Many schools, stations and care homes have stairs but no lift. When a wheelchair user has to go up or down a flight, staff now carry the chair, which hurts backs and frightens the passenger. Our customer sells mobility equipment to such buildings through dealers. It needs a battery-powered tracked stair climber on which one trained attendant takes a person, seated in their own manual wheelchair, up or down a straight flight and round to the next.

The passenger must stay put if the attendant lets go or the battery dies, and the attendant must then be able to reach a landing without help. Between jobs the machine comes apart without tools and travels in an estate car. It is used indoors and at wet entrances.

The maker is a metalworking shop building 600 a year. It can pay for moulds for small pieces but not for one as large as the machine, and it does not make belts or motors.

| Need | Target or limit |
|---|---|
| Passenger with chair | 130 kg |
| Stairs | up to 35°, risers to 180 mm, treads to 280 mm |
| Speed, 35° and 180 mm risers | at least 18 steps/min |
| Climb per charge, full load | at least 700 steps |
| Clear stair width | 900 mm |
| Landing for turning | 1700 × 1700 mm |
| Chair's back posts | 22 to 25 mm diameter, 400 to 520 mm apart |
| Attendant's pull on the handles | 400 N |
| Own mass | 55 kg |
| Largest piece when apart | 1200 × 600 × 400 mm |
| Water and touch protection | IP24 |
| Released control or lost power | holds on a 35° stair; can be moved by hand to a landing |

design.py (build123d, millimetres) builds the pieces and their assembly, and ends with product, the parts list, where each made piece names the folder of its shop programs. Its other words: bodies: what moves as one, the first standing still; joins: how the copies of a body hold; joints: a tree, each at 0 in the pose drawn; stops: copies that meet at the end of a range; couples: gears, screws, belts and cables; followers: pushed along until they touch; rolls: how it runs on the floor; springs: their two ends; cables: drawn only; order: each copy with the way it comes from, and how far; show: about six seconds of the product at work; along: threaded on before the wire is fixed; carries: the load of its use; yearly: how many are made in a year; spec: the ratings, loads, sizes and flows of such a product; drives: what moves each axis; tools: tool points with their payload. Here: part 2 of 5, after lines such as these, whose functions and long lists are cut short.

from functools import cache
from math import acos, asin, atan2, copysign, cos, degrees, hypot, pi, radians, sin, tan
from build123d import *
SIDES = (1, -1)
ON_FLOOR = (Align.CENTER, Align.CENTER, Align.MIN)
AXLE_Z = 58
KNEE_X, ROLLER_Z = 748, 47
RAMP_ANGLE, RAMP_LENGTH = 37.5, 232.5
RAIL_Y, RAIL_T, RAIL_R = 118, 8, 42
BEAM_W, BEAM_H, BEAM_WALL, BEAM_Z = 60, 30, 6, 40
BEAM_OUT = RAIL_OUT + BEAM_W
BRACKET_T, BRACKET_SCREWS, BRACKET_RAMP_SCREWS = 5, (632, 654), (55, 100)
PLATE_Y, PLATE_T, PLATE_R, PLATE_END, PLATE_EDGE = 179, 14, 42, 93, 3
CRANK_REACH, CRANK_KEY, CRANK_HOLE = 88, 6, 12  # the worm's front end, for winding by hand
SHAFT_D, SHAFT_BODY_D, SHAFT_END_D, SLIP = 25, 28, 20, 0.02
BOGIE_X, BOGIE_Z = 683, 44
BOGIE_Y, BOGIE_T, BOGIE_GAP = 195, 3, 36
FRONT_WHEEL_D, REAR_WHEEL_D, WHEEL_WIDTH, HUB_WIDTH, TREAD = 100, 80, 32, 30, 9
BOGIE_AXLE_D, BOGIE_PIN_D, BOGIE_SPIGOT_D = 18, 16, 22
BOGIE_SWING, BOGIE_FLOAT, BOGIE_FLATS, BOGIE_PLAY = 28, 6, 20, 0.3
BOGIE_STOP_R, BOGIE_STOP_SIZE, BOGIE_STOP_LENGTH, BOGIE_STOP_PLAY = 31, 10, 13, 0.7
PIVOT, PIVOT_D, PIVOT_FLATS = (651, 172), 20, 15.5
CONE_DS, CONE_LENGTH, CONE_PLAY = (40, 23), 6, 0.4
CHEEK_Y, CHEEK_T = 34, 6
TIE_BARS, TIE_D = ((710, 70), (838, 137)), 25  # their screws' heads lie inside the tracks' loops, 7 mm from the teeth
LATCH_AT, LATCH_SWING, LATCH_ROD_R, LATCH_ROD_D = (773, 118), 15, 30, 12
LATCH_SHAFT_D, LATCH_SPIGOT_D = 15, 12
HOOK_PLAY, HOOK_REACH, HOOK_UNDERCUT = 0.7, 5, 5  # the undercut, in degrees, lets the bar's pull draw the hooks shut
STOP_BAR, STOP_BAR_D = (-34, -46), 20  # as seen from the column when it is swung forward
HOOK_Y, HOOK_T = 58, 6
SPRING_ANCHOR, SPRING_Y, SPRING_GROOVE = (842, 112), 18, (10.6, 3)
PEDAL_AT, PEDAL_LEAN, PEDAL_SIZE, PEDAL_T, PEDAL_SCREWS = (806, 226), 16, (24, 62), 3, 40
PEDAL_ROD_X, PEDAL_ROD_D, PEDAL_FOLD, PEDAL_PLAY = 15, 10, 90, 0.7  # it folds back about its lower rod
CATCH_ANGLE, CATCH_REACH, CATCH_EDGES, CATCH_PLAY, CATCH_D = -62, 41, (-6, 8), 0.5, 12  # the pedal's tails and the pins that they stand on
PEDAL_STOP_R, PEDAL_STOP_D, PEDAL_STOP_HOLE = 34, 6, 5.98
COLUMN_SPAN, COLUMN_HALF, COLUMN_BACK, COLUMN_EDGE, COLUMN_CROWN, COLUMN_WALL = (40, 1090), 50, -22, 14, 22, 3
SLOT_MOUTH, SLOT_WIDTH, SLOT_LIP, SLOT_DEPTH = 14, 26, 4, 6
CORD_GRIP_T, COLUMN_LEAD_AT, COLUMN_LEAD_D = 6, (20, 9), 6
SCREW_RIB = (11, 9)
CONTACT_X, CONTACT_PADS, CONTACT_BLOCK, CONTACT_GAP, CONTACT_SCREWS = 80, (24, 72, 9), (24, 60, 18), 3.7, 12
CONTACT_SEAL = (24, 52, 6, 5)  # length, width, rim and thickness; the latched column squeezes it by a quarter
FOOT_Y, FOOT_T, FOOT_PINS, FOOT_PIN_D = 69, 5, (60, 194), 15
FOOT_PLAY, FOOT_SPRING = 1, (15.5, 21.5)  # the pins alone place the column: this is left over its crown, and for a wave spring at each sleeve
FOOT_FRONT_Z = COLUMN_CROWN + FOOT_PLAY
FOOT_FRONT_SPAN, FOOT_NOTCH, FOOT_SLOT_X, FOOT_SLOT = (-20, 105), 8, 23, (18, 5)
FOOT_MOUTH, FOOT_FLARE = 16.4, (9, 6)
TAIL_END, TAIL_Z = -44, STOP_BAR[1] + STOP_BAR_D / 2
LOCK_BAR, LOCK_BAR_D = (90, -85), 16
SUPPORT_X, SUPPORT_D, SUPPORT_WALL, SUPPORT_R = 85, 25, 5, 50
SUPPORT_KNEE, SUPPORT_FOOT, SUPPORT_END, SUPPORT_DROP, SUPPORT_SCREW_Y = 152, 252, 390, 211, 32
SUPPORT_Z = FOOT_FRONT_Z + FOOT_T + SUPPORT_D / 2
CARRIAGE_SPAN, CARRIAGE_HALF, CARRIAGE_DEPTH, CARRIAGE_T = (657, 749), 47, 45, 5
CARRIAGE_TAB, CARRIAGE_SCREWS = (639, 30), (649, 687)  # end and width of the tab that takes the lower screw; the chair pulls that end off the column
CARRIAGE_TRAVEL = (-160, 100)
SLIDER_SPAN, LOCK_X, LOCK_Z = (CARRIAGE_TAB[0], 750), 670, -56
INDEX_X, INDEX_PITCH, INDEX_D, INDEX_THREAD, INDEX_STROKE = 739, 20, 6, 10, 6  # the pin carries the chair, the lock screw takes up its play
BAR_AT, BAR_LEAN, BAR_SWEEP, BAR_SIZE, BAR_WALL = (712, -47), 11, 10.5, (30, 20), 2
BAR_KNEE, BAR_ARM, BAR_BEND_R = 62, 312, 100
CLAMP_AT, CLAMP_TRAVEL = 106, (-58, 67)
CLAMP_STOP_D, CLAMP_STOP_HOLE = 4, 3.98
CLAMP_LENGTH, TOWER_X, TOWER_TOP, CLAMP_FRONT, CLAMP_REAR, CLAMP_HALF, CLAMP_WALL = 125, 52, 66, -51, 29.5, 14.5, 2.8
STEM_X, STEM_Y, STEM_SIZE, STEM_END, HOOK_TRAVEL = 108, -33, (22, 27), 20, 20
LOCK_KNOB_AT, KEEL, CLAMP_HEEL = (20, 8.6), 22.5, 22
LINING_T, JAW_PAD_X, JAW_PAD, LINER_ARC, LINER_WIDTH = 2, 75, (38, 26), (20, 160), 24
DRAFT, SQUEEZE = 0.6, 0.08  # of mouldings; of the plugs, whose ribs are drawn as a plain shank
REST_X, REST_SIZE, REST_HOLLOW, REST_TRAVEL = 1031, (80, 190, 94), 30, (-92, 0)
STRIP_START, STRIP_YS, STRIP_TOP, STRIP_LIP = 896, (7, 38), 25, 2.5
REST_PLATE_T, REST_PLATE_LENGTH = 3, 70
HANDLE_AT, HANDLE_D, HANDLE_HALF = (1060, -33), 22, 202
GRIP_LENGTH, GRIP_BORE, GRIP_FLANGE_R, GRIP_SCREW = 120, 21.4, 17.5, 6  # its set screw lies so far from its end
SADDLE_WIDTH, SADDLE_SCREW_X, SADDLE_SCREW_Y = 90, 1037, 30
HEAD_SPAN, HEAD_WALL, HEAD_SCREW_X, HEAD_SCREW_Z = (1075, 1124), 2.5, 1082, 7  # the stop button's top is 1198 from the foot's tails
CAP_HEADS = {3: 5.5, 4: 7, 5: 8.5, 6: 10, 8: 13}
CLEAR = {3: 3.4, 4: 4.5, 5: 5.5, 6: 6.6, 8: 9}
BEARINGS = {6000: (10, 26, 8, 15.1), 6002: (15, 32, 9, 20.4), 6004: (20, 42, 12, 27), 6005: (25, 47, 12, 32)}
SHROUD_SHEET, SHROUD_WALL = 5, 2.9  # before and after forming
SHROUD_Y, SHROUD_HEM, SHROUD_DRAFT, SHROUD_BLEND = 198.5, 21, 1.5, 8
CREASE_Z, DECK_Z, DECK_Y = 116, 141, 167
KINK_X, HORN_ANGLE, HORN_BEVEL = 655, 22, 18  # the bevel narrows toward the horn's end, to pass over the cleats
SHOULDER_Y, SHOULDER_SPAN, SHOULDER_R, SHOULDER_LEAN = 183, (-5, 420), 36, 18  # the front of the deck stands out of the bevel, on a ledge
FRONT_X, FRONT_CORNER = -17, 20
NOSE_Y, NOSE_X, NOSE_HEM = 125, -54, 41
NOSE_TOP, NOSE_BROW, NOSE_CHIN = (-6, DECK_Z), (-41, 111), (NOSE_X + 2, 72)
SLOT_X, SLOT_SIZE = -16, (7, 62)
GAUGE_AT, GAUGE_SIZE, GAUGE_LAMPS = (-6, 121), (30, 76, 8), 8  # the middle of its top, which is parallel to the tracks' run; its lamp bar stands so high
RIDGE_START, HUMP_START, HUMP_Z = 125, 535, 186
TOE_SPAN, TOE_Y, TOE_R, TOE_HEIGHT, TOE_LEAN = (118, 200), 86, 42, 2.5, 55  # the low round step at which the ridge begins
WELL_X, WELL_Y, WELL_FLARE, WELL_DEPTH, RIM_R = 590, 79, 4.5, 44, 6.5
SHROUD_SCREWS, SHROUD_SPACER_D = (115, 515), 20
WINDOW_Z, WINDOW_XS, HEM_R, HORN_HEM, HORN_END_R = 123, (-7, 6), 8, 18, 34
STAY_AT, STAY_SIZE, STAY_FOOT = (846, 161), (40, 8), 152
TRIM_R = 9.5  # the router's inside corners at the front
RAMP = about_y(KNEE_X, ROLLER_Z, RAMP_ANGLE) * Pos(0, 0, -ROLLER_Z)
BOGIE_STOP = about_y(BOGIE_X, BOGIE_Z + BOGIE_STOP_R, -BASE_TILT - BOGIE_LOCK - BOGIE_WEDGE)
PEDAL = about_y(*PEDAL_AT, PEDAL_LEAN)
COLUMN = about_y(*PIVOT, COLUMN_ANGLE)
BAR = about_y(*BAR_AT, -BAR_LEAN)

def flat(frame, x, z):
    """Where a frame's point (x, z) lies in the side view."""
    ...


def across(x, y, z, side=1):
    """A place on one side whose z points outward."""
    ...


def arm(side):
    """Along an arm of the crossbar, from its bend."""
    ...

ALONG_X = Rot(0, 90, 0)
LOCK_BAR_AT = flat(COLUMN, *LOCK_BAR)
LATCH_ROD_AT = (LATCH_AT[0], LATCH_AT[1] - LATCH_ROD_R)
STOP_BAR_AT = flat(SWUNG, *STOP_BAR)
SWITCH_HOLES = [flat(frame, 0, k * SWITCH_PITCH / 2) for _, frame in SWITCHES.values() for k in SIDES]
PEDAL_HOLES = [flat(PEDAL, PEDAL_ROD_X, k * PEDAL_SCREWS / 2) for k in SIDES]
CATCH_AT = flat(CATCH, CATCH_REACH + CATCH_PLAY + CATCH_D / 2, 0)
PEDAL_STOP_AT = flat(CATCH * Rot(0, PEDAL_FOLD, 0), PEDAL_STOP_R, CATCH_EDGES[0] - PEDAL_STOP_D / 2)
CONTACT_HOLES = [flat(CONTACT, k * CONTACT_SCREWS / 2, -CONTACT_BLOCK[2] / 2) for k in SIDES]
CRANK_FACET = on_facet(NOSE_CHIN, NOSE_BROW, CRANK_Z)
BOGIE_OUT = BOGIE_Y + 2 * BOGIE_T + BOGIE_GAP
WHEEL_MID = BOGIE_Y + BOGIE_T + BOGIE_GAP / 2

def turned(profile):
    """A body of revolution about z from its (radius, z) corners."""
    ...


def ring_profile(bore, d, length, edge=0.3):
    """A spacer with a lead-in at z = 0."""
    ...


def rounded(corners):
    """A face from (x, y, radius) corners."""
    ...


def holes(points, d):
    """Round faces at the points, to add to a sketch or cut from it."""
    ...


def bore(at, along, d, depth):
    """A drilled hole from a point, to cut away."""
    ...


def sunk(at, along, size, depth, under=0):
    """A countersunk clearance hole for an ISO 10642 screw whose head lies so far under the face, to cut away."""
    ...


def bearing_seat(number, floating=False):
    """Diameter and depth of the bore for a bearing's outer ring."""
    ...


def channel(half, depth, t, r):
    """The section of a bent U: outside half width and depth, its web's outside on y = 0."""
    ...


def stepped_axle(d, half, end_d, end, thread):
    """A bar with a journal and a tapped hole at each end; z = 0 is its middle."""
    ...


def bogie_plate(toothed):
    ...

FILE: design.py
def arc_slot(centre, r, start, end, pin):
    """A slot in which a pin swings from one angle to the other, with play at its sides."""
    play = degrees(0.25 / r)
    with BuildSketch() as slot:
        with BuildLine() as line:
            CenterArc(centre, r, start + play, end - start - 2 * play)
        SlotArc(line.edge(), pin + 0.5)
    return slot.sketch


def make_outer_bogie_plate():
    return bogie_plate(False)


def make_inner_bogie_plate():
    return bogie_plate(True)


BRACKET_OUT = BEAM_OUT + BRACKET_T
BRACKET_HOLES = [(x, BEAM_Z) for x in BRACKET_SCREWS] + [flat(RAMP, x, BEAM_Z) for x in BRACKET_RAMP_SCREWS] + [(KNEE_X, ROLLER_Z)]


def bogie_bracket_outline():
    return rounded([(620, 25, 5), (735, 25, 0), (*flat(RAMP, -4, 18), 20), (*flat(RAMP, 115, 18), 5), (*flat(RAMP, 115, 56), 5), (740, 108, 30), (697, 102, 4), (697, 87, 3), (673, 87, 6), (662, 55, 8), (620, 55, 5)])


def stop_section(play=0):
    with BuildSketch() as section:
        Rectangle(BOGIE_STOP_SIZE + play, BOGIE_STOP_SIZE + play)
    return section.sketch


def make_bogie_stop():  # square bar, welded into the bracket from behind; 1.9 kN and 130 MPa on the tooth with the whole machine on the rear wheels
    with BuildPart() as stop:
        extrude(stop_section(), BOGIE_STOP_LENGTH)
    return stop.part


def bogie_bracket(side):
    """Ties the two beams together outside the track, and carries the ends of the knee and bogie axles."""
    with BuildPart() as bracket:
        with BuildSketch():
            add(bogie_bracket_outline())
            add(holes([(BOGIE_X, BOGIE_Z)], BOGIE_AXLE_D + 0.2), mode=Mode.SUBTRACT)
            with Locations(Rot(-90, 0, 0) * BOGIE_STOP * Rot(90, 0, 0)):
                add(stop_section(0.2), mode=Mode.SUBTRACT)
        extrude(amount=BRACKET_T)
        add([sunk((*p, 0 if side > 0 else BRACKET_T), (0, 0, side), 6, BRACKET_T) for p in BRACKET_HOLES], mode=Mode.SUBTRACT)
    return bracket.part


def make_right_bogie_bracket():
    return bogie_bracket(1)


def make_left_bogie_bracket():
    return bogie_bracket(-1)


BOGIE_AXLE = (BOGIE_AXLE_D, BRACKET_OUT + 0.3, BOGIE_PIN_D - 0.06, BOGIE_OUT + 0.3, 5)


def make_bogie_axle():
    return turned(stepped_axle(*BOGIE_AXLE))


BUSH_Y = BRACKET_OUT + 0.5
BUSH_SHOULDERS = [WHEEL_MID - BUSH_Y - k * (BOGIE_GAP - BOGIE_PLAY) / 2 for k in SIDES]


def bogie_bush_profile():
    r, s, (a, b), end = BOGIE_PIN_D / 2, BOGIE_SPIGOT_D / 2, BUSH_SHOULDERS, BOGIE_OUT - BUSH_Y
    return [(r + 0.4, 0), (s - 0.4, 0), (s, 0.4), (s, a), (13, a), (13, b), (s, b), (s, end - 0.4), (s - 0.4, end), (r + 0.4, end), (r, end - 0.4), (r, 0.4)]


def make_bogie_bush():  # it turns on the axle, and the plates slide on the flats of its spigots
    with BuildPart() as bush:
        add(turned(bogie_bush_profile()))
        with Locations(*[(i * (BOGIE_FLATS / 2 + 2), 0, z - k * 5) for i in SIDES for k, z in zip(SIDES, BUSH_SHOULDERS)]):
            Box(4, BOGIE_SPIGOT_D, 10, mode=Mode.SUBTRACT)
    return bush.part


def wheel_hub_profile(d):
    seat, width = bearing_seat(6000)
    r, s, w = d / 2 - TREAD, seat / 2, HUB_WIDTH / 2
    one = [(s - 3, w - width), (s, w - width), (s, w - 0.5), (s + 0.5, w), (r, w)]
    return [(x, -z) for x, z in one] + one[::-1]


def make_front_hub():
    return turned(wheel_hub_profile(FRONT_WHEEL_D))


def make_rear_hub():
    return turned(wheel_hub_profile(REAR_WHEEL_D))


def tread(d):
    r, w = d / 2, WHEEL_WIDTH / 2
    with BuildPart() as tyre:
        with BuildSketch(Plane.XZ):
            add(rounded([(r - TREAD, -w, 0), (r, -w, 8), (r, w, 8), (r - TREAD, w, 0)]))
        revolve(axis=Axis.Z)
    return tyre.part


def make_front_tread():
    return tread(FRONT_WHEEL_D)


def make_rear_tread():
    return tread(REAR_WHEEL_D)


WHEEL_AXLE_D = BEARINGS[6000][0] - SLIP
WHEEL_SPACER = (10.2, 14, (BOGIE_GAP - HUB_WIDTH) / 2)
WHEEL_SLEEVE = (10.2, 14, HUB_WIDTH - 2 * BEARINGS[6000][2])
WHEEL_AXLE = (6, WHEEL_AXLE_D, BOGIE_GAP)


def make_wheel_axle():  # tapped through
    return turned(ring_profile(*WHEEL_AXLE))


def make_wheel_spacer():
    return turned(ring_profile(*WHEEL_SPACER))


def make_wheel_sleeve():
    return turned(ring_profile(*WHEEL_SLEEVE))


# ---------------------------------------------------------------- column seat and latch

def make_seat_cheek():
    ledge, (px, pz), lug_z = LOCK_BAR_AT[1] - LOCK_BAR_D / 2, PIVOT, COLUMN_BACK - CONTACT_PADS[2] - CONTACT_GAP - 1
    tail = [(861, 108, 12), (863, 155, 20), (870, 170, 8), (870, 188, 8), (843, 187, 4), (836, 194.5, 4), (801, 184.5, 4), (798, ledge, 3)]
    lug = [(760, ledge, 3), (*flat(COLUMN, CONTACT_X + 14, lug_z - 20), 8), (*flat(COLUMN, CONTACT_X + 14, lug_z), 3), (*flat(COLUMN, 28, lug_z), 2)]  # carries the contact block
    with BuildPart() as cheek:
        with BuildSketch():
            add(rounded([(664, 128, 20), (694, 48, 16), (724, 48, 14), (745, 68, 10), (812, 64, 10), *tail, *lug, (678, ledge, 6), (px + 14, pz + 19, 12), (px - 13, pz + 20, 12), (px - 24, pz - 2, 16)]))
            add(holes([PIVOT], PIVOT_D + 0.2) + holes(TIE_BARS, TIE_D + 0.2) + holes([LATCH_AT], LATCH_SHAFT_D + 0.1) + holes(CONTACT_HOLES, CLEAR[4])
                + holes([STOP_BAR_AT], STOP_BAR_D + 0.2) + holes([CATCH_AT], CATCH_D + 0.2) + holes([SPRING_ANCHOR], 6) + holes(SWITCH_HOLES, 3), mode=Mode.SUBTRACT)
            add(arc_slot(LATCH_AT, LATCH_ROD_R, -90 - LATCH_SWING, -90, LATCH_ROD_D), mode=Mode.SUBTRACT)
        extrude(amount=CHEEK_T)
    return cheek.part


TIE_BAR = (TIE_D, RAIL_Y, TIE_D, RAIL_Y, 8)


def make_tie_bar():
    return turned(stepped_axle(*TIE_BAR))


PIVOT_HALF, FLATS_FROM = FOOT_Y + FOOT_T + 3, FOOT_Y - CONE_PLAY


def plain_bar(d, half):
    return [(0, -half), (d / 2 - 1, -half), (d / 2, 1 - half), (d / 2, half - 1), (d / 2 - 1, half), (0, half)]


def make_mounting_bar():  # its flats let the foot's keyholes off only while the column is upright
    with BuildPart() as bar:
        add(turned(plain_bar(PIVOT_D, PIVOT_HALF)))
        with Locations(*[(0, i * (PIVOT_FLATS / 2 + 5), k * (FLATS_FROM + 10)) for i in SIDES for k in SIDES]):
            Box(30, 10, 20, mode=Mode.SUBTRACT)
    return bar.part


def cone_profile():
    """z = 0 lies on the cheek."""
    r, (wide, narrow), end = PIVOT_D / 2 + 0.05, CONE_DS, FLATS_FROM - CHEEK_Y - CHEEK_T
    return [(r, end), (narrow / 2, end), (wide / 2, end - CONE_LENGTH), (wide / 2, 0), (r + 4, 0), (r, 4)]  # countersunk over the weld


def make_centring_cone():  # leads the foot's plate onto the mounting bar and keeps the column in the middle
    return turned(cone_profile())


def make_latch_hook():
    (x, z), r, (qx, qz), (sx, sz) = LOCK_BAR_AT, LOCK_BAR_D / 2 + HOOK_PLAY, LATCH_AT, PEDAL_STOP_AT
    slope, eye, step = tan(radians(HOOK_UNDERCUT)), 9.5, -PEDAL_SIZE[1] / 2
    on_pedal = lambda along, up, radius: (*flat(PEDAL, PEDAL_ROD_X + along, up), radius)
    head = [on_pedal(2.5, step - 17, 15), on_pedal(2.5, step, 4), on_pedal(10, step + 5, 5), on_pedal(10, -10, eye), on_pedal(-10, -10, eye),
            on_pedal(-10, step, 1), on_pedal(-19, step, 3), (sx + 2, sz + 9.5, 8)]  # the pedal's web stands on its step
    jaw = [(x - HOOK_REACH, z + r + 2, 1), (x - HOOK_REACH, z + r - HOOK_REACH * slope, 0.5), (x + r + 1, z + r + (r + 1) * slope, 4), (x + r + 1, z - 14, 6)]
    with BuildPart() as hook:
        with BuildSketch():
            add(rounded([(qx - 12, qz - LATCH_ROD_R - 12, 11), (qx + 12, qz - LATCH_ROD_R - 12, 11), (qx + 24, qz + 30, 30), *head, *jaw, (qx - 14, qz + 12, 12)]))
            add(holes([LATCH_AT], LATCH_SPIGOT_D + 0.2) + holes([LATCH_ROD_AT], CLEAR[6]) + holes(PEDAL_HOLES[1:], PEDAL_ROD_D + 0.2) + holes([PEDAL_STOP_AT], PEDAL_STOP_HOLE), mode=Mode.SUBTRACT)
        extrude(amount=HOOK_T)
    return hook.part


PEDAL_HALF = HOOK_Y + HOOK_T + PEDAL_PLAY + PEDAL_T
LATCH_ROD = (LATCH_ROD_D, HOOK_Y, LATCH_ROD_D, HOOK_Y, 6)
LATCH_SHAFT = (LATCH_SHAFT_D, HOOK_Y, LATCH_SPIGOT_D, HOOK_Y + HOOK_T - 0.5, 5)
LATCH_SLEEVE = (LATCH_SHAFT_D + 0.2, 22, HOOK_Y - CHEEK_Y - CHEEK_T - 0.5)
PEDAL_ROD = (PEDAL_ROD_D, PEDAL_HALF - PEDAL_T, PEDAL_ROD_D, PEDAL_HALF - PEDAL_T, 5)
FOOT_SLEEVE = (FOOT_PIN_D + 0.2, 22, FOOT_Y - COLUMN_HALF - FOOT_PLAY)
CATCH_HALF = (PEDAL_HALF + 1 - CHEEK_Y + 2) / 2


def make_latch_shaft():
    return turned(stepped_axle(*LATCH_SHAFT))


def make_stop_bar():  # the foot's tails meet it when the column is upright
    return turned(plain_bar(STOP_BAR_D, PIVOT_HALF))


def make_catch_pin():  # while the pedal is up its tails stand on these pins, and the hooks cannot open
    return turned(plain_bar(CATCH_D, CATCH_HALF))


def make_latch_rod():  # the spring's hook lies in its groove
    with BuildPart() as rod:
        add(turned(stepped_axle(*LATCH_ROD)))
        add(tube(SPRING_GROOVE[0], LATCH_ROD_D + 1, SPRING_Y - SPRING_GROOVE[1] / 2, SPRING_Y + SPRING_GROOVE[1] / 2), mode=Mode.SUBTRACT)
    return rod.part


def make_latch_sleeve():
    return turned(ring_profile(*LATCH_SLEEVE))


def make_pedal_rod():
    return turned(stepped_axle(*PEDAL_ROD))


def make_foot_sleeve():
    return turned(ring_profile(*FOOT_SLEEVE))


def make_pedal():  # up, it locks the hooks; folded back by hand, its web is the tread that opens them
    (front, rear), pivot = CATCH_EDGES, (PEDAL_ROD_X, -PEDAL_SCREWS / 2)
    tail = Location(pivot, CATCH_ANGLE) * rounded([(0, front, 0), (CATCH_REACH, front, 3), (CATCH_REACH, rear, 5), (0, rear, 0)])
    with BuildPart() as pedal:
        with BuildSketch():
            add(Rot(0, 0, -90) * channel(PEDAL_HALF, PEDAL_SIZE[0], PEDAL_T, PEDAL_T))
        extrude(amount=PEDAL_SIZE[1] / 2, both=True)
        fillet(pedal.edges().filter_by(Axis.Y).group_by(Axis.X)[-1].group_by(Axis.Z)[-1], 5)
        for k in SIDES:
            extrude(Plane.XZ.offset(-k * PEDAL_HALF) * tail, PEDAL_T, dir=(0, -k, 0))
        add([bore((PEDAL_ROD_X, -PEDAL_HALF, k * PEDAL_SCREWS / 2), (0, 1, 0), CLEAR[5], 2 * PEDAL_HALF) for k in SIDES], mode=Mode.SUBTRACT)
    return pedal.part


# ---------------------------------------------------------------- shroud

def facets(x0, x1, floor, within, planes, inset):
    """A block with flat facets, each through three points, cut on both sides alike round the point (x, z) within."""
    with BuildPart() as block:
        with Locations((x0, 0, floor)):
            Box(x1 - x0, 420, 300, align=(Align.MIN, Align.CENTER, Align.MIN))
        for a, b, c in ([Vector(p) for p in plane] for plane in planes):
            normal = (b - a).cross(c - a).normalized()
            normal *= copysign(1, normal.dot(a - Vector(within[0], 0, within[1])))
            at = a - normal * inset
            for side in (1, -1) if abs(normal.Y) > 1e-6 else (1,):
                split(bisect_by=Plane((at.X, side * at.Y, at.Z), z_dir=(normal.X, side * normal.Y, normal.Z)), keep=Keep.BOTTOM)
    return block.part


def blended(x0, x1, floor, within, planes, inset, r):
    """Such a block with its edges rounded."""
    with BuildPart() as block:
        add(facets(x0, x1, floor, within, planes, r))
        offset(amount=r - inset, kind=Kind.ARC)
        with Locations((x0, 0, floor)):
            Box(x1 - x0, 420, 300, align=(Align.MIN, Align.CENTER, Align.MIN), mode=Mode.INTERSECT)
    return block.part


def plateau(half, top, height, lean, inset, r):
    """A raised field with leaning flanks and a rounded rim, from the (x, y, radius) corners of one half of its top."""
    grow = (height - inset) * tan(radians(lean)) - inset * tan(radians(45 - lean / 2))
    with BuildPart() as field:
        with BuildSketch(Plane.XY.offset(top - height)):
            add(rounded(half + [(x, -y, k) for x, y, k in half[::-1]]))
            offset(amount=grow)
        extrude(amount=height - inset, taper=lean)
        fillet(field.edges().group_by(Axis.Z)[-1], r - inset)
    return field.part


def wall_y(z):
    return SHROUD_Y - (z - SHROUD_HEM) * tan(radians(SHROUD_DRAFT))


def horn_z(x):
    return DECK_Z + (x - KINK_X) * tan(radians(HORN_ANGLE))


def well_y(x):
    return WELL_Y + (x - WELL_X) * tan(radians(WELL_FLARE))


@cache
def shroud_skin(inset, floor=SHROUD_HEM):
    """The shroud as a full body: inset 0 is its outside, inset SHROUD_WALL the face that lies on the forming tool."""
    crease, horn_crease = wall_y(CREASE_Z), horn_z(900) - HORN_BEVEL
    side = ((0, SHROUD_Y, SHROUD_HEM), (0, crease, CREASE_Z), (1, SHROUD_Y, SHROUD_HEM))
    deck = ((0, 0, DECK_Z), (1, 0, DECK_Z), (0, 1, DECK_Z))
    run, corner = crease - DECK_Y, crease - FRONT_CORNER
    bevels = [((0, crease, CREASE_Z), (0, DECK_Y, DECK_Z), (1, crease, CREASE_Z)), ((FRONT_X, 0, CREASE_Z), (FRONT_X, 1, CREASE_Z), (FRONT_X + run, 0, DECK_Z)),
              ((FRONT_X, corner, CREASE_Z), (FRONT_X + FRONT_CORNER, crease, CREASE_Z), (FRONT_X + 1.4 * run, corner, DECK_Z))]
    front = ((FRONT_X, 0, CREASE_Z), (FRONT_X, 1, CREASE_Z), (FRONT_X - 5, 0, SHROUD_HEM))
    horn = ((KINK_X, 0, DECK_Z), (900, 0, horn_z(900)), (KINK_X, 1, DECK_Z))
    inner = ((0, 150, SHROUD_HEM), (0, 146, DECK_Z), (1, 150, SHROUD_HEM))
    level = lambda a, b: ((a[0], 0, a[1]), (a[0], 1, a[1]), (b[0], 0, b[1]))
    block = lambda x0, x1, planes: blended(x0, x1, floor, ((x0 + x1) / 2, 60), planes, inset, SHROUD_BLEND)
    with BuildPart() as skin:
        add(block(-60, 760, [side, deck, front, *bevels]))
        add(plateau([(SHOULDER_SPAN[0], SHOULDER_Y, SHOULDER_R), (SHOULDER_SPAN[1], SHOULDER_Y, 10), (SHOULDER_SPAN[1] + 20, DECK_Y - 15, 10)], DECK_Z, DECK_Z - CREASE_Z - 2, SHOULDER_LEAN, inset, RIM_R))
        add(plateau([(TOE_SPAN[0], TOE_Y, TOE_R), (TOE_SPAN[1], TOE_Y, 10)], DECK_Z + TOE_HEIGHT, SHROUD_BLEND, TOE_LEAN, inset, SHROUD_BLEND))
        add(block(-60, 100, [deck, level(NOSE_TOP, NOSE_BROW), level(NOSE_BROW, NOSE_CHIN), level(NOSE_CHIN, (NOSE_X, NOSE_HEM)),
                             ((0, NOSE_Y + 3, SHROUD_HEM), (0, NOSE_Y, 111), (1, NOSE_Y + 3, SHROUD_HEM)),
                             ((-6, 100, DECK_Z), (-17, NOSE_Y, 125), (-41, NOSE_Y - 4, 111))]))
        add(block(KINK_X - 120, 1030, [side, horn,
                                       ((KINK_X, crease, CREASE_Z), (KINK_X, DECK_Y, DECK_Z), (900, wall_y(horn_crease), horn_crease)),
                                       ((975, 0, 260), (990, 0, SHROUD_HEM), (975, 1, 260))]))
        step = ((RIDGE_START, 100, DECK_Z), (KINK_X, 123, DECK_Z + 8), (KINK_X, 129, DECK_Z))
        add(block(RIDGE_START - 60, 760, [step, ((RIDGE_START, 0, DECK_Z), (HUMP_START, 0, 164), (RIDGE_START, 1, DECK_Z)),
                                          ((RIDGE_START, 88, DECK_Z), (HUMP_START, 80, 164), (KINK_X, 123, DECK_Z + 8)), inner]))
        add(block(HUMP_START - 60, 860, [((HUMP_START - 6, 0, 162), (HUMP_START + 30, 0, HUMP_Z), (HUMP_START - 6, 1, 162)),
                                         ((WELL_X, 0, HUMP_Z), (796, 0, 198), (WELL_X, 1, HUMP_Z)),
                                         ((WELL_X, 92, HUMP_Z), (796, 112, 198), (KINK_X, 123, DECK_Z + 8)),
                                         ((HUMP_START + 30, 68, HUMP_Z), (WELL_X, 92, HUMP_Z), (HUMP_START + 22, 112, 150)),
                                         inner]))
        add(block(KINK_X - 60, 860, [((KINK_X - 3, 0, DECK_Z + 8), (785, 0, horn_z(785)), (KINK_X - 3, 1, DECK_Z + 8)),
                                     ((KINK_X, 129, DECK_Z), (KINK_X, 123, DECK_Z + 8), (785, 135, horn_z(785))), inner]))
        # The well, open to the rear between the horns
        lean, low = WELL_DEPTH * tan(radians(3)), HUMP_Z - WELL_DEPTH
        add(blended(WELL_X - 40, 1040, 100, (700, 200), [
            ((WELL_X, 0, HUMP_Z), (WELL_X, 1, HUMP_Z), (WELL_X + lean, 0, low)),
            ((WELL_X, WELL_Y, HUMP_Z), (900, well_y(900), HUMP_Z), (WELL_X, WELL_Y - lean, low)),
            ((WELL_X, WELL_Y - 14, HUMP_Z), (WELL_X + 14, WELL_Y + 1, HUMP_Z), (WELL_X + lean, WELL_Y - 14 - lean / 2, low)),
            ((0, 0, low), (0, 1, low), (1, 0, low)),
            ((780, 0, low), (780, 1, low), (900, 0, horn_z(900) - WELL_DEPTH))], -inset, RIM_R), mode=Mode.SUBTRACT)
        rim = [e for e in skin.edges(Select.NEW) if e.center().Z > max(low, horn_z(e.center().X) - WELL_DEPTH) + 0.7 * WELL_DEPTH and e.center().X < 960]
        fillet(rim, RIM_R - inset)
    return skin.part


def front_trim():
    """What is cut from each front corner, in the side view: the track's window and the front plate's notch."""
    x, z = PLATE_END + 4, AXLE_Z + PLATE_R + 4
    return rounded([(-75, 0, 0), (-75, WINDOW_Z, 0), (WINDOW_XS[1], WINDOW_Z, TRIM_R), (WINDOW_XS[0], z, 0), (x, z, TRIM_R), (x, SHROUD_HEM, HEM_R), (x + 20, SHROUD_HEM - 5, 0), (x + 20, 0, 0)])


def rear_hem():
    """The wall's lower edge from the arch over the bogie, up the ramp and round the horn's end."""
    foot, top = flat(RAMP, 35, HORN_HEM), flat(RAMP, RAMP_LENGTH - 2, HORN_HEM)
    with BuildLine() as hem:
        ThreePointArc((517, 11), (573, 74), (650, 93))
        ThreePointArc((650, 93), (680, 91), (706, 85))
        ThreePointArc((706, 85), (745, 93), (778, 71))
        Polyline((778, 71), foot, top)
        JernArc(top, Vector(top) - Vector(foot), HORN_END_R + 3, 104)
        Line(hem.edges()[-1] @ 1, (885, 268))
    return hem.wire()


def well_floor(grow=0):
    """The opening in the well, seen from above."""
    y = lambda x: well_y(x) - 5 + grow
    return rounded([(WELL_X + 5 - grow, -y(WELL_X), 20), (1000, -y(1000), 0), (1000, y(1000), 0), (WELL_X + 5 - grow, y(WELL_X), 20)])


def shroud_holes():
    sides = [((x, k * SHROUD_Y, BEAM_Z), (0, -k, 0), CLEAR[5] + 0.5, 5, False) for x in SHROUD_SCREWS for k in SIDES]
    return sides + [(tuple(CRANK_FACET.position), tuple(-Plane(CRANK_FACET).z_dir), CRANK_HOLE, SHROUD_WALL + 1, False)]  # for a key on the worm


def make_shroud():
    hem = rear_hem()
    with BuildSketch() as tail:
        with BuildLine():
            add(hem)
            Polyline((885, 268), (885, 300), (1020, 300), (1020, 0), (517, 0), (517, 11))
        make_face()
    with BuildPart() as shroud:
        add(shroud_skin(0))
        add(shroud_skin(SHROUD_WALL, SHROUD_HEM - 10), mode=Mode.SUBTRACT)
        for k in SIDES:
            extrude(Plane.XZ.offset(k * (NOSE_Y - 4)) * front_trim(), 100, dir=(0, -k, 0), mode=Mode.SUBTRACT)
        extrude(Plane.XZ * tail.sketch, 210, both=True, mode=Mode.SUBTRACT)
        with Locations((0, 0, NOSE_HEM)):
            Box(80, 2 * NOSE_Y, NOSE_HEM, align=(Align.MAX, Align.CENTER, Align.MAX), mode=Mode.SUBTRACT)
        extrude(well_floor(), 300, mode=Mode.SUBTRACT)
        with BuildSketch(Plane.XY.offset(DECK_Z)):
            with Locations((SLOT_X, 0)):
                SlotOverall(*SLOT_SIZE[::-1], rotation=90)
        extrude(amount=-30, mode=Mode.SUBTRACT)
        add([bore(*hole[:4]) for hole in shroud_holes()], mode=Mode.SUBTRACT)
    return shroud.part


SPACER_BORE, SPACER_LENGTH = 6, wall_y(BEAM_Z) - SHROUD_WALL - BEAM_OUT

def make_shroud_spacer():  # its slanted end is glued inside the wall
    with BuildPart() as spacer:
        with BuildSketch():
            Circle(SHROUD_SPACER_D / 2)
            Circle(SPACER_BORE / 2, mode=Mode.SUBTRACT)
        extrude(amount=SPACER_LENGTH + 1)
        split(bisect_by=Plane((0, 0, SPACER_LENGTH), z_dir=(tan(radians(SHROUD_DRAFT)), 0, 1)), keep=Keep.BOTTOM)
    return spacer.part


STAY_LENGTH = horn_z(STAY_AT[0]) - SHROUD_WALL / cos(radians(HORN_ANGLE)) - STAY_FOOT


def stay_holes():
    return [((0, -STAY_SIZE[1] / 2, STAY_AT[1] - STAY_FOOT), (0, 1, 0), CLEAR[5] + 0.5, STAY_SIZE[1], False)]


def make_horn_stay():  # glued under a horn of the shroud and screwed to the rail
    with BuildPart() as stay:
        Box(*STAY_SIZE, STAY_LENGTH + STAY_SIZE[0], align=ON_FLOOR)
        split(bisect_by=Plane((0, 0, STAY_LENGTH), z_dir=(-tan(radians(HORN_ANGLE)), 0, 1)), keep=Keep.BOTTOM)
        add([bore(*hole[:4]) for hole in stay_holes()], mode=Mode.SUBTRACT)
    return stay.part


GAUGE_BLOCK_LENGTH = DECK_Z - SHROUD_WALL - GAUGE_AT[1]


def make_gauge_block():  # glued under the flat deck, it holds the slope gauge parallel to the tracks' run, so that the gauge reads the stair's own slope
    with BuildPart() as block:
        Box(*STAY_SIZE[::-1], GAUGE_BLOCK_LENGTH, align=ON_FLOOR)
    return block.part


# ---------------------------------------------------------------- column

def crown_z(y):
    """The height of the column's crowned front."""
    r = (COLUMN_HALF ** 2 + (COLUMN_CROWN - COLUMN_EDGE) ** 2) / 2 / (COLUMN_CROWN - COLUMN_EDGE)
    return COLUMN_CROWN - r + (r * r - y * y) ** 0.5


def column_outline(grow=0, r=4):
    half, back = COLUMN_HALF + grow, COLUMN_BACK - grow
    with BuildSketch() as outline:
        with BuildLine():
            Polyline((-half, crown_z(half) + grow), (-half, back), (half, back), (half, crown_z(half) + grow))
            ThreePointArc((half, crown_z(half) + grow), (0, COLUMN_CROWN + grow), (-half, crown_z(half) + grow))
        make_face()
        fillet(outline.vertices(), r)
    return outline.sketch.face()


SLOT_FLOOR = COLUMN_BACK + SLOT_LIP + SLOT_DEPTH


def column_section():
    """A hollow extrusion with a T-slot and two screw ribs in its back."""
    tall = (Align.CENTER, Align.MIN)
    with BuildSketch() as room:
        add(column_outline(-COLUMN_WALL, 1.5))
        with Locations((0, COLUMN_BACK)):
            Rectangle(2 * COLUMN_HALF, SLOT_LIP, align=tall, mode=Mode.SUBTRACT)
            Rectangle(SLOT_WIDTH + 2 * COLUMN_WALL, 2 * SLOT_LIP + SLOT_DEPTH, align=tall, mode=Mode.SUBTRACT)
        with Locations(*[(k * SADDLE_SCREW_Y, COLUMN_BACK) for k in SIDES]):
            Rectangle(*SCREW_RIB, align=tall, mode=Mode.SUBTRACT)
    with BuildSketch() as section:
        add(column_outline())
        add(room.sketch, mode=Mode.SUBTRACT)
        with Locations((0, COLUMN_BACK)):
            Rectangle(SLOT_MOUTH, SLOT_LIP, align=tall, mode=Mode.SUBTRACT)
        with Locations((0, COLUMN_BACK + SLOT_LIP)):
            Rectangle(SLOT_WIDTH, SLOT_DEPTH, align=tall, mode=Mode.SUBTRACT)
    return section.sketch.face()


SLIDER_STOPS = (SLIDER_SPAN[0] + CARRIAGE_TRAVEL[0] - CAP_HEADS[4] / 2, SLIDER_SPAN[1] + CARRIAGE_TRAVEL[1] + CAP_HEADS[4] / 2)
STRIP_SCREW_Y = 19
STRIP_SCREWS = (REST_X - REST_PLATE_LENGTH / 2 + REST_TRAVEL[0] - CAP_HEADS[3] / 2, REST_X + REST_PLATE_LENGTH / 2 + REST_TRAVEL[1] + CAP_HEADS[3] / 2)
SADDLE_SCREWS = [(x, k * SADDLE_SCREW_Y) for x in (SADDLE_SCREW_X, HANDLE_AT[0]) for k in SIDES]
INDEX_HOLES = range(INDEX_X + CARRIAGE_TRAVEL[0], INDEX_X + CARRIAGE_TRAVEL[1] + 1, INDEX_PITCH)


def column_holes():
    return ([((x, -COLUMN_HALF, 0), (0, 1, 0), FOOT_PIN_D + 0.1, 2 * COLUMN_HALF, "ream") for x in FOOT_PINS]
            + [((x, 0, SLOT_FLOOR), (0, 0, 1), 4, SLOT_LIP + 1, True) for x in SLIDER_STOPS]
            + [((x, 0, SLOT_FLOOR), (0, 0, 1), INDEX_D + 0.2, SLOT_LIP + 1, False) for x in INDEX_HOLES]
            + [((CONTACT_X, k * SADDLE_SCREW_Y, COLUMN_BACK), (0, 0, 1), 3, SCREW_RIB[1] + 1, True) for k in SIDES]
            + [((x, k * STRIP_SCREW_Y, COLUMN_CROWN), (0, 0, -1), 3, COLUMN_WALL + 3, True) for x in STRIP_SCREWS for k in SIDES]
            + [((x, y, COLUMN_BACK), (0, 0, 1), 6, SCREW_RIB[1] + 1, True) for x, y in SADDLE_SCREWS]
            + [((HEAD_SCREW_X, k * COLUMN_HALF, j * HEAD_SCREW_Z), (0, -k, 0), 3, COLUMN_WALL + 0.5, True) for k in SIDES for j in SIDES])


def make_column():
    with BuildPart() as column:
        extrude(Plane.YZ.offset(COLUMN_SPAN[0]) * column_section(), COLUMN_SPAN[1] - COLUMN_SPAN[0], dir=(1, 0, 0))
        add([bore(*hole[:4]) for hole in column_holes()], mode=Mode.SUBTRACT)
    return column.part


def make_cord_grip():  # shuts the column's lower end and holds its lead
    with BuildPart() as plug:
        with BuildSketch():
            add(column_outline(0.4 - COLUMN_WALL, 2))
            with Locations((0, SLOT_FLOOR + SLOT_LIP - 0.4)):
                Rectangle(2 * COLUMN_HALF, 20, align=(Align.CENTER, Align.MAX), mode=Mode.SUBTRACT)
            add(holes([COLUMN_LEAD_AT], COLUMN_LEAD_D - 0.5), mode=Mode.SUBTRACT)
        extrude(amount=CORD_GRIP_T)
    return plug.part


def make_contact_seal():  # closed-cell foam round the pads, which keeps water off the docked pins
    long, wide, rim, t = CONTACT_SEAL
    with BuildPart() as seal:
        with BuildSketch():
            RectangleRounded(long, wide, 3)
            RectangleRounded(long - 2 * rim, wide - 2 * rim, 1, mode=Mode.SUBTRACT)
        extrude(amount=t)
    return seal.part


def make_foot_plate():
    (x, z), top, start, jaw, (lead, flare) = LOCK_BAR, FOOT_FRONT_Z + FOOT_T, FOOT_FRONT_SPAN[0], FOOT_MOUTH / 2, FOOT_FLARE
    mouth = [(start, jaw + flare, 1), (start + lead, jaw, 4), (0, jaw, 0), (0, -jaw, 0), (start + lead, -jaw, 4), (start, -jaw - flare, 4)]  # of the keyhole
    tail = [(TAIL_END, -20, 4), (TAIL_END, TAIL_Z, 8), (14, TAIL_Z, 10)]
    saddle = [(SUPPORT_X + 24, top, 4), (SUPPORT_X + 17, SUPPORT_Z, 2), (SUPPORT_X - 17, SUPPORT_Z, 2), (SUPPORT_X - 24, top, 4)]  # takes the wheel support's torque
    with BuildPart() as plate:
        with BuildSketch():
            add(rounded([(start, top, 2), *mouth, *tail, (x - 6, z - 24, 15), (x + 18, z - 8, 15), (104, COLUMN_BACK, 6), (208, COLUMN_BACK, 16), (208, top, 22), *saddle]))
            add(holes([(SUPPORT_X, SUPPORT_Z)], SUPPORT_D + 0.2), mode=Mode.SUBTRACT)
            add(holes([(0, 0)], PIVOT_D + 0.3) + holes([LOCK_BAR], LOCK_BAR_D + 0.2) + holes([(p, 0) for p in FOOT_PINS], FOOT_PIN_D + 0.1), mode=Mode.SUBTRACT)
            with Locations((138, -1)):
                SlotOverall(80, 12, mode=Mode.SUBTRACT)
        extrude(amount=FOOT_T)
    return plate.part


FOOT_FRONT_TAPS = [(SUPPORT_X, k * SUPPORT_SCREW_Y) for k in SIDES]


def make_foot_front():
    start, end = FOOT_FRONT_SPAN
    with BuildPart() as plate:
        with BuildSketch():
            with Locations(((start + end) / 2, 0)):
                Rectangle(end - start, 2 * FOOT_Y)
            with Locations(*[(FOOT_NOTCH, k * (CHEEK_Y + CHEEK_T / 2 - 3)) for k in SIDES]):
                Rectangle(40, CHEEK_T + 7, align=(Align.MAX, Align.CENTER), mode=Mode.SUBTRACT)
                with Locations((FOOT_SLOT_X - FOOT_NOTCH, 0)):
                    SlotOverall(*FOOT_SLOT, mode=Mode.SUBTRACT)
            add(holes(FOOT_FRONT_TAPS, 5), mode=Mode.SUBTRACT)
        extrude(amount=FOOT_T)
    return plate.part


def make_locking_bar():
    return turned(plain_bar(LOCK_BAR_D, FOOT_Y + FOOT_T))


FOOT_PIN_HALF = FOOT_Y + FOOT_T + 0.3  # the washers seat on its ends, and do not draw the plates in
FOOT_PIN = (FOOT_PIN_D, FOOT_PIN_HALF, FOOT_PIN_D, FOOT_PIN_HALF, 8)


def make_foot_pin():  # it lies in reamed holes of the column and of both foot plates
    return turned(stepped_axle(*FOOT_PIN))


SUPPORT_PATH = [(0, -SUPPORT_END, -SUPPORT_DROP), (0, -SUPPORT_FOOT, -SUPPORT_DROP), (0, -SUPPORT_KNEE, 0), (0, SUPPORT_KNEE, 0), (0, SUPPORT_FOOT, -SUPPORT_DROP), (0, SUPPORT_END, -SUPPORT_DROP)]


def support_holes():
    return [((0, k * SUPPORT_SCREW_Y, SUPPORT_D / 2), (0, 0, -1), CLEAR[5], SUPPORT_D, False) for k in SIDES]


def make_wheel_support():  # the wheelchair's large wheels bear on its ends
    with BuildPart() as support:
        with BuildLine():
            FilletPolyline(*SUPPORT_PATH, radius=SUPPORT_R)
        with BuildSketch(Plane(SUPPORT_PATH[0], z_dir=(0, 1, 0))):
            Circle(SUPPORT_D / 2)
            Circle(SUPPORT_D / 2 - SUPPORT_WALL, mode=Mode.SUBTRACT)
        sweep()
        add([bore(*hole[:4]) for hole in support_holes()], mode=Mode.SUBTRACT)
    return support.part


# ---------------------------------------------------------------- carriage, crossbar and clamps

CARRIAGE_Z = COLUMN_BACK - 0.2


def make_carriage():
    end, root, half = CARRIAGE_TAB[0], CARRIAGE_SPAN[0], CARRIAGE_TAB[1] / 2
    with BuildPart() as carriage:
        with BuildSketch(Plane.YZ.offset(CARRIAGE_SPAN[0])):
            add(Pos(0, CARRIAGE_Z) * Rot(0, 0, 180) * channel(CARRIAGE_HALF, CARRIAGE_DEPTH, CARRIAGE_T, CARRIAGE_T))
        extrude(amount=CARRIAGE_SPAN[1] - CARRIAGE_SPAN[0])
        fillet(carriage.edges().filter_by(Axis.Y).group_by(Axis.Z)[0], 3)
        with BuildSketch(Plane.XY.offset(CARRIAGE_Z)):
            add(rounded([(end, -half, 8), (root, -half, 0), (root, half, 0), (end, half, 8)]))
        extrude(amount=-CARRIAGE_T)
        with Locations(BAR * Pos(0, 0, BAR_SIZE[1] / 2)):
            Box(BAR_SIZE[0] + 0.3, 2 * CARRIAGE_HALF + 2, 60, align=(Align.CENTER, Align.CENTER, Align.MAX), mode=Mode.SUBTRACT)
        add([bore((x, 0, CARRIAGE_Z), (0, 0, -1), d, CARRIAGE_T) for x, d in [(x, CLEAR[8]) for x in (LOCK_X, *CARRIAGE_SCREWS)] + [(INDEX_X, INDEX_THREAD + 0.5)]], mode=Mode.SUBTRACT)
    return carriage.part


SLIDER_NECK, SLIDER_HEAD = (SLOT_MOUTH - 0.4, SLOT_LIP + 0.2), (SLOT_WIDTH - 1, SLOT_DEPTH - 0.6)
SLIDER_T = SLIDER_NECK[1] + SLIDER_HEAD[1]


def slider_taps():
    return {8: (LOCK_X, *CARRIAGE_SCREWS), INDEX_THREAD: (INDEX_X,)}


def make_slider():  # a long T-nut; z = 0 lies on the carriage
    with BuildPart() as slider:
        with BuildSketch(Plane.YZ.offset(SLIDER_SPAN[0])):
            Rectangle(*SLIDER_NECK, align=(Align.CENTER, Align.MIN))
            with Locations((0, SLIDER_NECK[1])):
                Rectangle(*SLIDER_HEAD, align=(Align.CENTER, Align.MIN))
        extrude(amount=SLIDER_SPAN[1] - SLIDER_SPAN[0])
        add([bore((x, 0, 0), (0, 0, 1), d, SLIDER_T) for d, xs in slider_taps().items() for x in xs], mode=Mode.SUBTRACT)
    return slider.part


LOCK_EYE, LOCK_THREAD, LOCK_BODY_D, LEVER_D = SLOT_FLOOR - LOCK_Z, 20, 12, 5


def lock_screw_profile():
    """z = 0 is the tip, which bears on the floor of the T-slot."""
    r, top = LOCK_BODY_D / 2, LOCK_EYE + 6
    return [(0, 0), (3, 0), (4, 1), (4, LOCK_THREAD - 2), (3.1, LOCK_THREAD - 2), (3.1, LOCK_THREAD), (r, LOCK_THREAD), (r, top - 1), (r - 1, top), (0, top)]


def make_lock_screw():
    with BuildPart() as screw:
        add(turned(lock_screw_profile()))
        add(bore((-LOCK_BODY_D / 2, 0, LOCK_EYE), (1, 0, 0), LEVER_D, LOCK_BODY_D), mode=Mode.SUBTRACT)
    return screw.part


def lock_lever_profile():
    r = LEVER_D / 2 - SLIP
    return [(0, -6), (r - 0.4, -6), (r, -5), (r, 24), (4.5, 26.5), (4.5, 40), (3.5, 41), (0, 41)]


def make_lock_lever():
    return turned(lock_lever_profile())


def bar_path():
    end = Vector(0, BAR_KNEE + BAR_ARM * cos(radians(BAR_SWEEP)), BAR_ARM * sin(radians(BAR_SWEEP)))
    return [(0, -end.Y, end.Z), (0, -BAR_KNEE, 0), (0, BAR_KNEE, 0), tuple(end)]


BAR_STOP = CLAMP_AT + CLAMP_TRAVEL[0] - CLAMP_STOP_D / 2
BAR_R, CAP_WALL = 2.5, 3.5
CAP_SKIRT = BAR_ARM - CLAMP_AT - CLAMP_LENGTH - CLAMP_TRAVEL[1]


def cap_place(side):
    return arm(side) * Pos(BAR_ARM, 0, 0) * ALONG_X * Rot(0, 0, 90 - 90 * side)


def bar_stop(side):
    return BAR.inverse() * arm(side) * Pos(BAR_STOP, 0, BAR_SIZE[1] / 2)


def crossbar_holes():
    way_in = lambda place: (tuple(place.position), tuple(-Plane(place).z_dir))
    caps = [BAR.inverse() * cap_place(k) * across(0, BAR_SIZE[0] / 2, -CAP_SKIRT / 2) for k in SIDES]
    return [(*way_in(bar_stop(k)), CLAMP_STOP_HOLE, BAR_SIZE[1], "ream") for k in SIDES] + [(*way_in(place), 2.3, 7, False) for place in caps]


def make_crossbar():
    path = bar_path()
    with BuildPart() as bar:
        with BuildLine():
            FilletPolyline(*path, radius=BAR_BEND_R)
        with BuildSketch(Plane(path[0], x_dir=(1, 0, 0), z_dir=Vector(path[1]) - Vector(path[0]))):
            RectangleRounded(*BAR_SIZE, BAR_R)
            RectangleRounded(BAR_SIZE[0] - 2 * BAR_WALL, BAR_SIZE[1] - 2 * BAR_WALL, BAR_R - BAR_WALL, mode=Mode.SUBTRACT)
        sweep()
        add([bore(*hole[:4]) for hole in crossbar_holes()], mode=Mode.SUBTRACT)
    return bar.part


def cap_moulding():  # z = 0 lies on the crossbar's end; its skirt stops the clamp
    with BuildPart() as cap:
        with BuildSketch(Plane.XY.offset(-CAP_SKIRT)):
            RectangleRounded(BAR_SIZE[1] + 2 * CAP_WALL, BAR_SIZE[0] + 2 * CAP_WALL, 7)
        extrude(amount=CAP_SKIRT + CAP_WALL, taper=1)
        chamfer(cap.edges().group_by(Axis.Z)[-1], 1.5)
        with BuildSketch():
            RectangleRounded(BAR_SIZE[1] + 0.1, BAR_SIZE[0] + 0.1, BAR_R)
        extrude(amount=-CAP_SKIRT, taper=-DRAFT, mode=Mode.SUBTRACT)
    return cap.part


def cap_holes():
    return [((0, BAR_SIZE[0] / 2 + CAP_WALL, -CAP_SKIRT / 2), (0, -1, 0), 3.2, CAP_WALL + 1, False)]


def make_bar_cap():
    return drilled(cap_moulding(), cap_holes())


def drafted(face, plane, length, grow=False):
    """A prism from a face on the plane, which narrows by the mould's draft, or widens."""
    return extrude(plane * face, abs(length), dir=plane.z_dir * copysign(1, length), taper=-DRAFT if grow else DRAFT)


def patch(x0, x1, y0, y1, r=1.2):
    return rounded([(x0, y0, r), (x1, y0, r), (x1, y1, r), (x0, y1, r)])


SOCKET_FLOOR = CLAMP_WALL + 1 - CLAMP_HALF
CLAMP_WINDOWS = [(73, 81, 22, 34), (73, 81, 41, 53), (64, 86, 2, 9), (100, 116, -8, -1)]


def hook_socket(length=TOWER_TOP - SOCKET_FLOOR):
    x, y = STEM_SIZE[0] / 2 + 0.2, STEM_SIZE[1] / 2 + 0.2
    return drafted(patch(STEM_X - x, STEM_X + x, STEM_Y - y, STEM_Y + y, 0.6), Plane.XY.offset(SOCKET_FLOOR), length, grow=True)


def clamp_windows(out):
    """Openings in the front wall, reaching so far out."""
    return [extrude(Plane.XZ.offset(-STEM_Y + STEM_SIZE[1] / 2 - 0.5) * patch(*w, 1.5), out, dir=(0, -1, 0), taper=-2) for w in CLAMP_WINDOWS]


def clamp_holes():
    return [((STEM_X, STEM_Y, -CLAMP_HALF), (0, 0, 1), 8.5, 6, False), ((*LOCK_KNOB_AT, -KEEL), (0, 0, 1), 8.5, 6, False)]


@cache
def clamp_moulding():
    parting, w = Plane.YZ.offset(TOWER_X), CLAMP_WALL
    front, back, h = CLAMP_FRONT, 2 * STEM_Y - CLAMP_FRONT, CLAMP_HALF
    keel = [(front, -h, 4), (-2, -h, 0), (-1, -KEEL, 2), (CLAMP_REAR, -KEEL, 5), (CLAMP_REAR, CLAMP_HEEL, 5), (15.5, CLAMP_HEEL, 4), (15.5, h, 2)]
    a, b = BAR_SIZE[0] / 2 + 0.2, BAR_SIZE[1] / 2 + 0.2
    groove = 2 * LOCK_KNOB_AT[1] - a
    way = rounded([(-a, -b, 1.5), (groove, -b, 0), (groove, -b - 7.6, 0), (a, -b - 7.6, 0), (a, b, 1.5), (-a, b, 1.5)])  # the bar, and a groove for the lock nut
    cells = [(front + w, STEM_Y - 1.2), (STEM_Y + 1.2, back - w)]
    deep = STEM_X - STEM_SIZE[0] / 2 - w - 0.4
    with BuildPart() as body:
        add(drafted(rounded(keel + [(back, h, 4), (back, TOWER_TOP, 4), (front, TOWER_TOP, 4)]), parting, CLAMP_LENGTH - TOWER_X))
        add(drafted(rounded(keel + [(front, h, 4)]), parting, -TOWER_X))
        add([drafted(way, parting, length, grow=True) for length in (CLAMP_LENGTH - TOWER_X, -TOWER_X)], mode=Mode.SUBTRACT)
        add(drafted(patch(a + w, CLAMP_REAR - w, w - KEEL, CLAMP_HEEL - w), Plane.YZ, CLAMP_LENGTH - w), mode=Mode.SUBTRACT)
        for y0, y1 in cells:
            add(drafted(patch(y0, y1, w - h, h - w), Plane.YZ, deep), mode=Mode.SUBTRACT)
            add([drafted(patch(y0, y1, z0, z1), parting, deep - TOWER_X) for z0, z1 in ((h, 36), (38.4, TOWER_TOP - w))], mode=Mode.SUBTRACT)
        add([hook_socket(), *clamp_windows(6)], mode=Mode.SUBTRACT)
    return body.part


def drilled(moulding, places):
    with BuildPart() as body:
        add(moulding)
        add([bore(*hole[:4]) for hole in places], mode=Mode.SUBTRACT)
    return body.part


def make_left_clamp():
    return drilled(clamp_moulding(), clamp_holes())


def make_right_clamp():
    with BuildPart() as body:
        add(mirror(make_left_clamp(), Plane.XZ, mode=Mode.PRIVATE))
    return body.part


HOOK_CENTRE, HOOK_RS, NUT_SEAT = (-28, 89), (17, 39), 4.4  # the arch takes a back post of 22 to 25 mm


def stud_room(out=0):
    """The hole up the hook's stem, reaching so far out."""
    return bore((0, 50, 0), (0, -1, 0), 8.5, 50 - STEM_END + out)


def make_clamp_hook():  # x = 0 is the middle of its stem, y runs along the stem
    (cx, cy), (r0, r1), half, t = HOOK_CENTRE, HOOK_RS, STEM_SIZE[0] / 2, STEM_SIZE[1] / 2
    polar = lambda r, a: (cx + r * cos(radians(a)), cy + r * sin(radians(a)))
    with BuildSketch() as outline:
        with BuildLine():
            Polyline((-half, cy), (-half, STEM_END), (half, STEM_END), (half, cy))
            CenterArc(HOOK_CENTRE, r1, 0, 118)
            Polyline(polar(r1, 118), polar(r1 - 7, 146), polar(r0 + 5, 170), polar(r0, 165))
            CenterArc(HOOK_CENTRE, r0, 0, 165)
        make_face()
    ribbed = [rounded([(*polar(r0 + 3.6, a + 4), 1), (*polar(r1 - 3, a + 2), 1), (*polar(r1 - 3, a + 26), 1), (*polar(r0 + 3.6, a + 24), 1)]) for a in (0, 28, 56, 84)]
    ribbed += [rounded([(*polar(r0 + 3.4, 116), 1), (*polar(r1 - 3, 114), 1), (*polar(r1 - 10, 145), 1), (*polar(r0 + 3, 162), 1)])]
    ribbed += [patch(3.2 - half, half - 3.2, y0, y1) for y0, y1 in ((61, 72), (74.4, cy - 1.2))]
    with BuildPart() as hook:
        for k in SIDES:
            add(drafted(outline.sketch.face(), Plane.XY, k * t))
            add([drafted(cell, Plane.XY.offset(k * t), -k * (t - 1.8)) for cell in ribbed], mode=Mode.SUBTRACT)
            add([drafted(patch(3.8 - half, half - 3.8, y0, y1), Plane.XY, k * t, grow=True) for y0, y1 in ((34.2, 45.4), (48, 58.4))], mode=Mode.SUBTRACT)  # room for the stud
            add(drafted(patch(-6.6, 6.6, STEM_END + NUT_SEAT, STEM_END + NUT_SEAT + 7.2, 0.5), Plane.XY, k * t, grow=True), mode=Mode.SUBTRACT)  # holds the nut
        add(stud_room(), mode=Mode.SUBTRACT)
    return hook.part


def make_jaw_pad():  # pad and liner grip the chair's post
    with BuildPart() as pad:
        with BuildSketch():
            RectangleRounded(*JAW_PAD, 3)
        extrude(amount=LINING_T)
    return pad.part


def make_hook_liner():
    with BuildPart() as liner:
        with BuildSketch(Plane.XZ.rotated((0, 0, LINER_ARC[0]))):
            with Locations((HOOK_RS[0] - LINING_T / 2, 0)):
                Rectangle(LINING_T, LINER_WIDTH)
        revolve(axis=Axis.Z, revolution_arc=LINER_ARC[1] - LINER_ARC[0])
    return liner.part


HOOK_SPRING = dict(wire=1.2, outer=19, active_coils=4, free_length=38, fitted_length=STEM_END - SOCKET_FLOOR)
LATCH_SPRING_RUN = hypot(SPRING_ANCHOR[0] - LATCH_ROD_AT[0], SPRING_ANCHOR[1] - LATCH_ROD_AT[1])
LATCH_SPRING = dict(wire=2, outer=18, active_coils=14, free_length=58, fitted_length=round(LATCH_SPRING_RUN + SPRING_GROOVE[0] / 2 + 3, 1))  # inside its hooks: 57 N shut, 75 N open


def coil(wire, outer, fitted_length, **_):
    return turned([(outer / 2 - wire, 0), (outer / 2, 0), (outer / 2, fitted_length), (outer / 2 - wire, fitted_length)])


def make_hook_spring():  # opens the hook as its knob is let out
    return coil(**HOOK_SPRING)


def make_latch_spring():  # pulls the hooks over the locking bar
    return coil(**LATCH_SPRING)


# ---------------------------------------------------------------- headrest, handlebar and control head

def strip_section():
    (y0, y1), foot = STRIP_YS, STRIP_YS[1] - 7
    with BuildSketch() as section:
        with BuildLine():
            Polyline((foot, crown_z(foot)), (foot, STRIP_TOP - STRIP_LIP), (y1, STRIP_TOP - STRIP_LIP), (y1, STRIP_TOP), (y0, STRIP_TOP), (y0, crown_z(y0)))
            ThreePointArc(*[(y, crown_z(y)) for y in (y0, STRIP_SCREW_Y, foot)])
        make_face()
    return section.sketch.face()


STRIP_MID = sum(STRIP_SCREWS) / 2
STRIP_HALF = STRIP_MID - STRIP_START


def strip_holes():
    return [((x - STRIP_MID, STRIP_SCREW_Y, STRIP_TOP), (0, 0, -1), CLEAR[3], 6, False) for x in STRIP_SCREWS]


def make_headrest_strip():
    with BuildPart() as strip:
        extrude(Plane.YZ * strip_section(), STRIP_HALF, both=True)
        add([bore(*hole[:4]) for hole in strip_holes()], mode=Mode.SUBTRACT)
    return strip.part


REST_Z = STRIP_TOP + 0.2 + REST_PLATE_T


def rest_plate_section():
    y, low, lip = STRIP_YS[1] + 0.3, STRIP_TOP + 0.2, STRIP_TOP - STRIP_LIP - 0.2
    one = [(y, low, 0), (y, lip, 0), (y - 4, lip, 0), (y - 4, lip - 2.5, 0), (y + 3, lip - 2.5, 0), (y + 3, REST_Z, 0)]
    return rounded(one + [(-a, b, r) for a, b, r in one[::-1]])


def make_headrest_slide():  # hooks round the two strips
    with BuildPart() as slide:
        extrude(Plane.YZ * rest_plate_section(), REST_PLATE_LENGTH / 2, both=True)
    return slide.part


FRICTION_PAD = (60, 12, 5)


def make_friction_pad():  # squeezed between slide and column, it keeps the headrest's height
    with BuildPart() as pad:
        Box(*FRICTION_PAD, align=ON_FLOOR)
    return pad.part


def make_headrest():
    high, wide, deep = REST_SIZE
    with BuildSketch() as section:
        with BuildLine():
            Polyline((-wide / 2, deep + 9), (-wide / 2, 0), (wide / 2, 0), (wide / 2, deep + 9))
            ThreePointArc((wide / 2, deep + 9), (0, deep - REST_HOLLOW), (-wide / 2, deep + 9))
        make_face()
        fillet(section.vertices(), 14)
    with BuildPart() as cushion:
        for k in SIDES:
            extrude(Plane.YZ * section.sketch.face(), high / 2, dir=(k, 0, 0), taper=1)
        fillet(cushion.edges().group_by(Axis.X)[0] + cushion.edges().group_by(Axis.X)[-1], 12.5)
    return cushion.part


HANDLE_WALL = 2


def handlebar_holes():
    return ([((0, k * SADDLE_SCREW_Y, -HANDLE_D / 2), (0, 0, 1), CLEAR[6], HANDLE_D, False) for k in SIDES]
            + [((-HANDLE_D / 2, k * (HANDLE_HALF - GRIP_SCREW), 0), (1, 0, 0), 4, HANDLE_WALL + 0.5, True) for k in SIDES])


def make_handlebar():
    with BuildPart() as bar:
        with BuildSketch(Plane.XZ):
            Circle(HANDLE_D / 2)
            Circle(HANDLE_D / 2 - HANDLE_WALL, mode=Mode.SUBTRACT)
        extrude(amount=HANDLE_HALF, both=True)
        add([bore(*hole[:4]) for hole in handlebar_holes()], mode=Mode.SUBTRACT)
    return bar.part


SADDLE_PAD, SADDLE_TOP = 14, HANDLE_D + 4


def saddle_section():
    """x from the handlebar's axis, y away from the column's back."""
    r = HANDLE_D / 2
    with BuildSketch() as section:
        add(rounded([(-31, 0, 1), (r + 3.5, 0, 1), (r + 3.5, SADDLE_TOP, 8), (-r - 4, SADDLE_TOP, 8), (-r - 4, SADDLE_PAD, 1), (-31, SADDLE_PAD, 2)]))
        with Locations((0, r)):
            Circle(r, mode=Mode.SUBTRACT)
            Rectangle(2 * r, r, align=(Align.CENTER, Align.MAX), mode=Mode.SUBTRACT)
    return section.sketch.face()


def saddle_holes():
    return [((x - HANDLE_AT[0], SADDLE_TOP if x == HANDLE_AT[0] else SADDLE_PAD, y), (0, -1, 0), CLEAR[6], SADDLE_PAD, False) for x, y in SADDLE_SCREWS]


def make_handlebar_saddle():
    with BuildPart() as saddle:
        extrude(saddle_section(), SADDLE_WIDTH / 2, both=True)
        add([bore(*hole[:4]) for hole in saddle_holes()], mode=Mode.SUBTRACT)
    return saddle.part


def make_grip():
    r, end = GRIP_BORE / 2, GRIP_LENGTH
    with BuildPart() as grip:
        with BuildSketch(Plane.XZ):
            with BuildLine():
                Polyline((14, 12), (16.5, 9), (16.5, 1), (15.5, 0), (r, 0), (r, end), (16, end), (GRIP_FLANGE_R, end - 2), (GRIP_FLANGE_R, end - 10), (14.5, end - 14))
                ThreePointArc((14.5, end - 14), (16.5, end / 2), (14, 12))
            make_face()
        revolve(axis=Axis.Z)
        with BuildSketch(Plane.YZ.offset(-GRIP_FLANGE_R)):
            with Locations((0, end - GRIP_SCREW)):
                Circle(CLEAR[4] / 2)
        extrude(amount=GRIP_FLANGE_R / 2, taper=1, mode=Mode.SUBTRACT)
    return grip.part


HEAD_HEIGHT, HEAD_PLAY = HEAD_SPAN[1] - HEAD_SPAN[0], 0.5
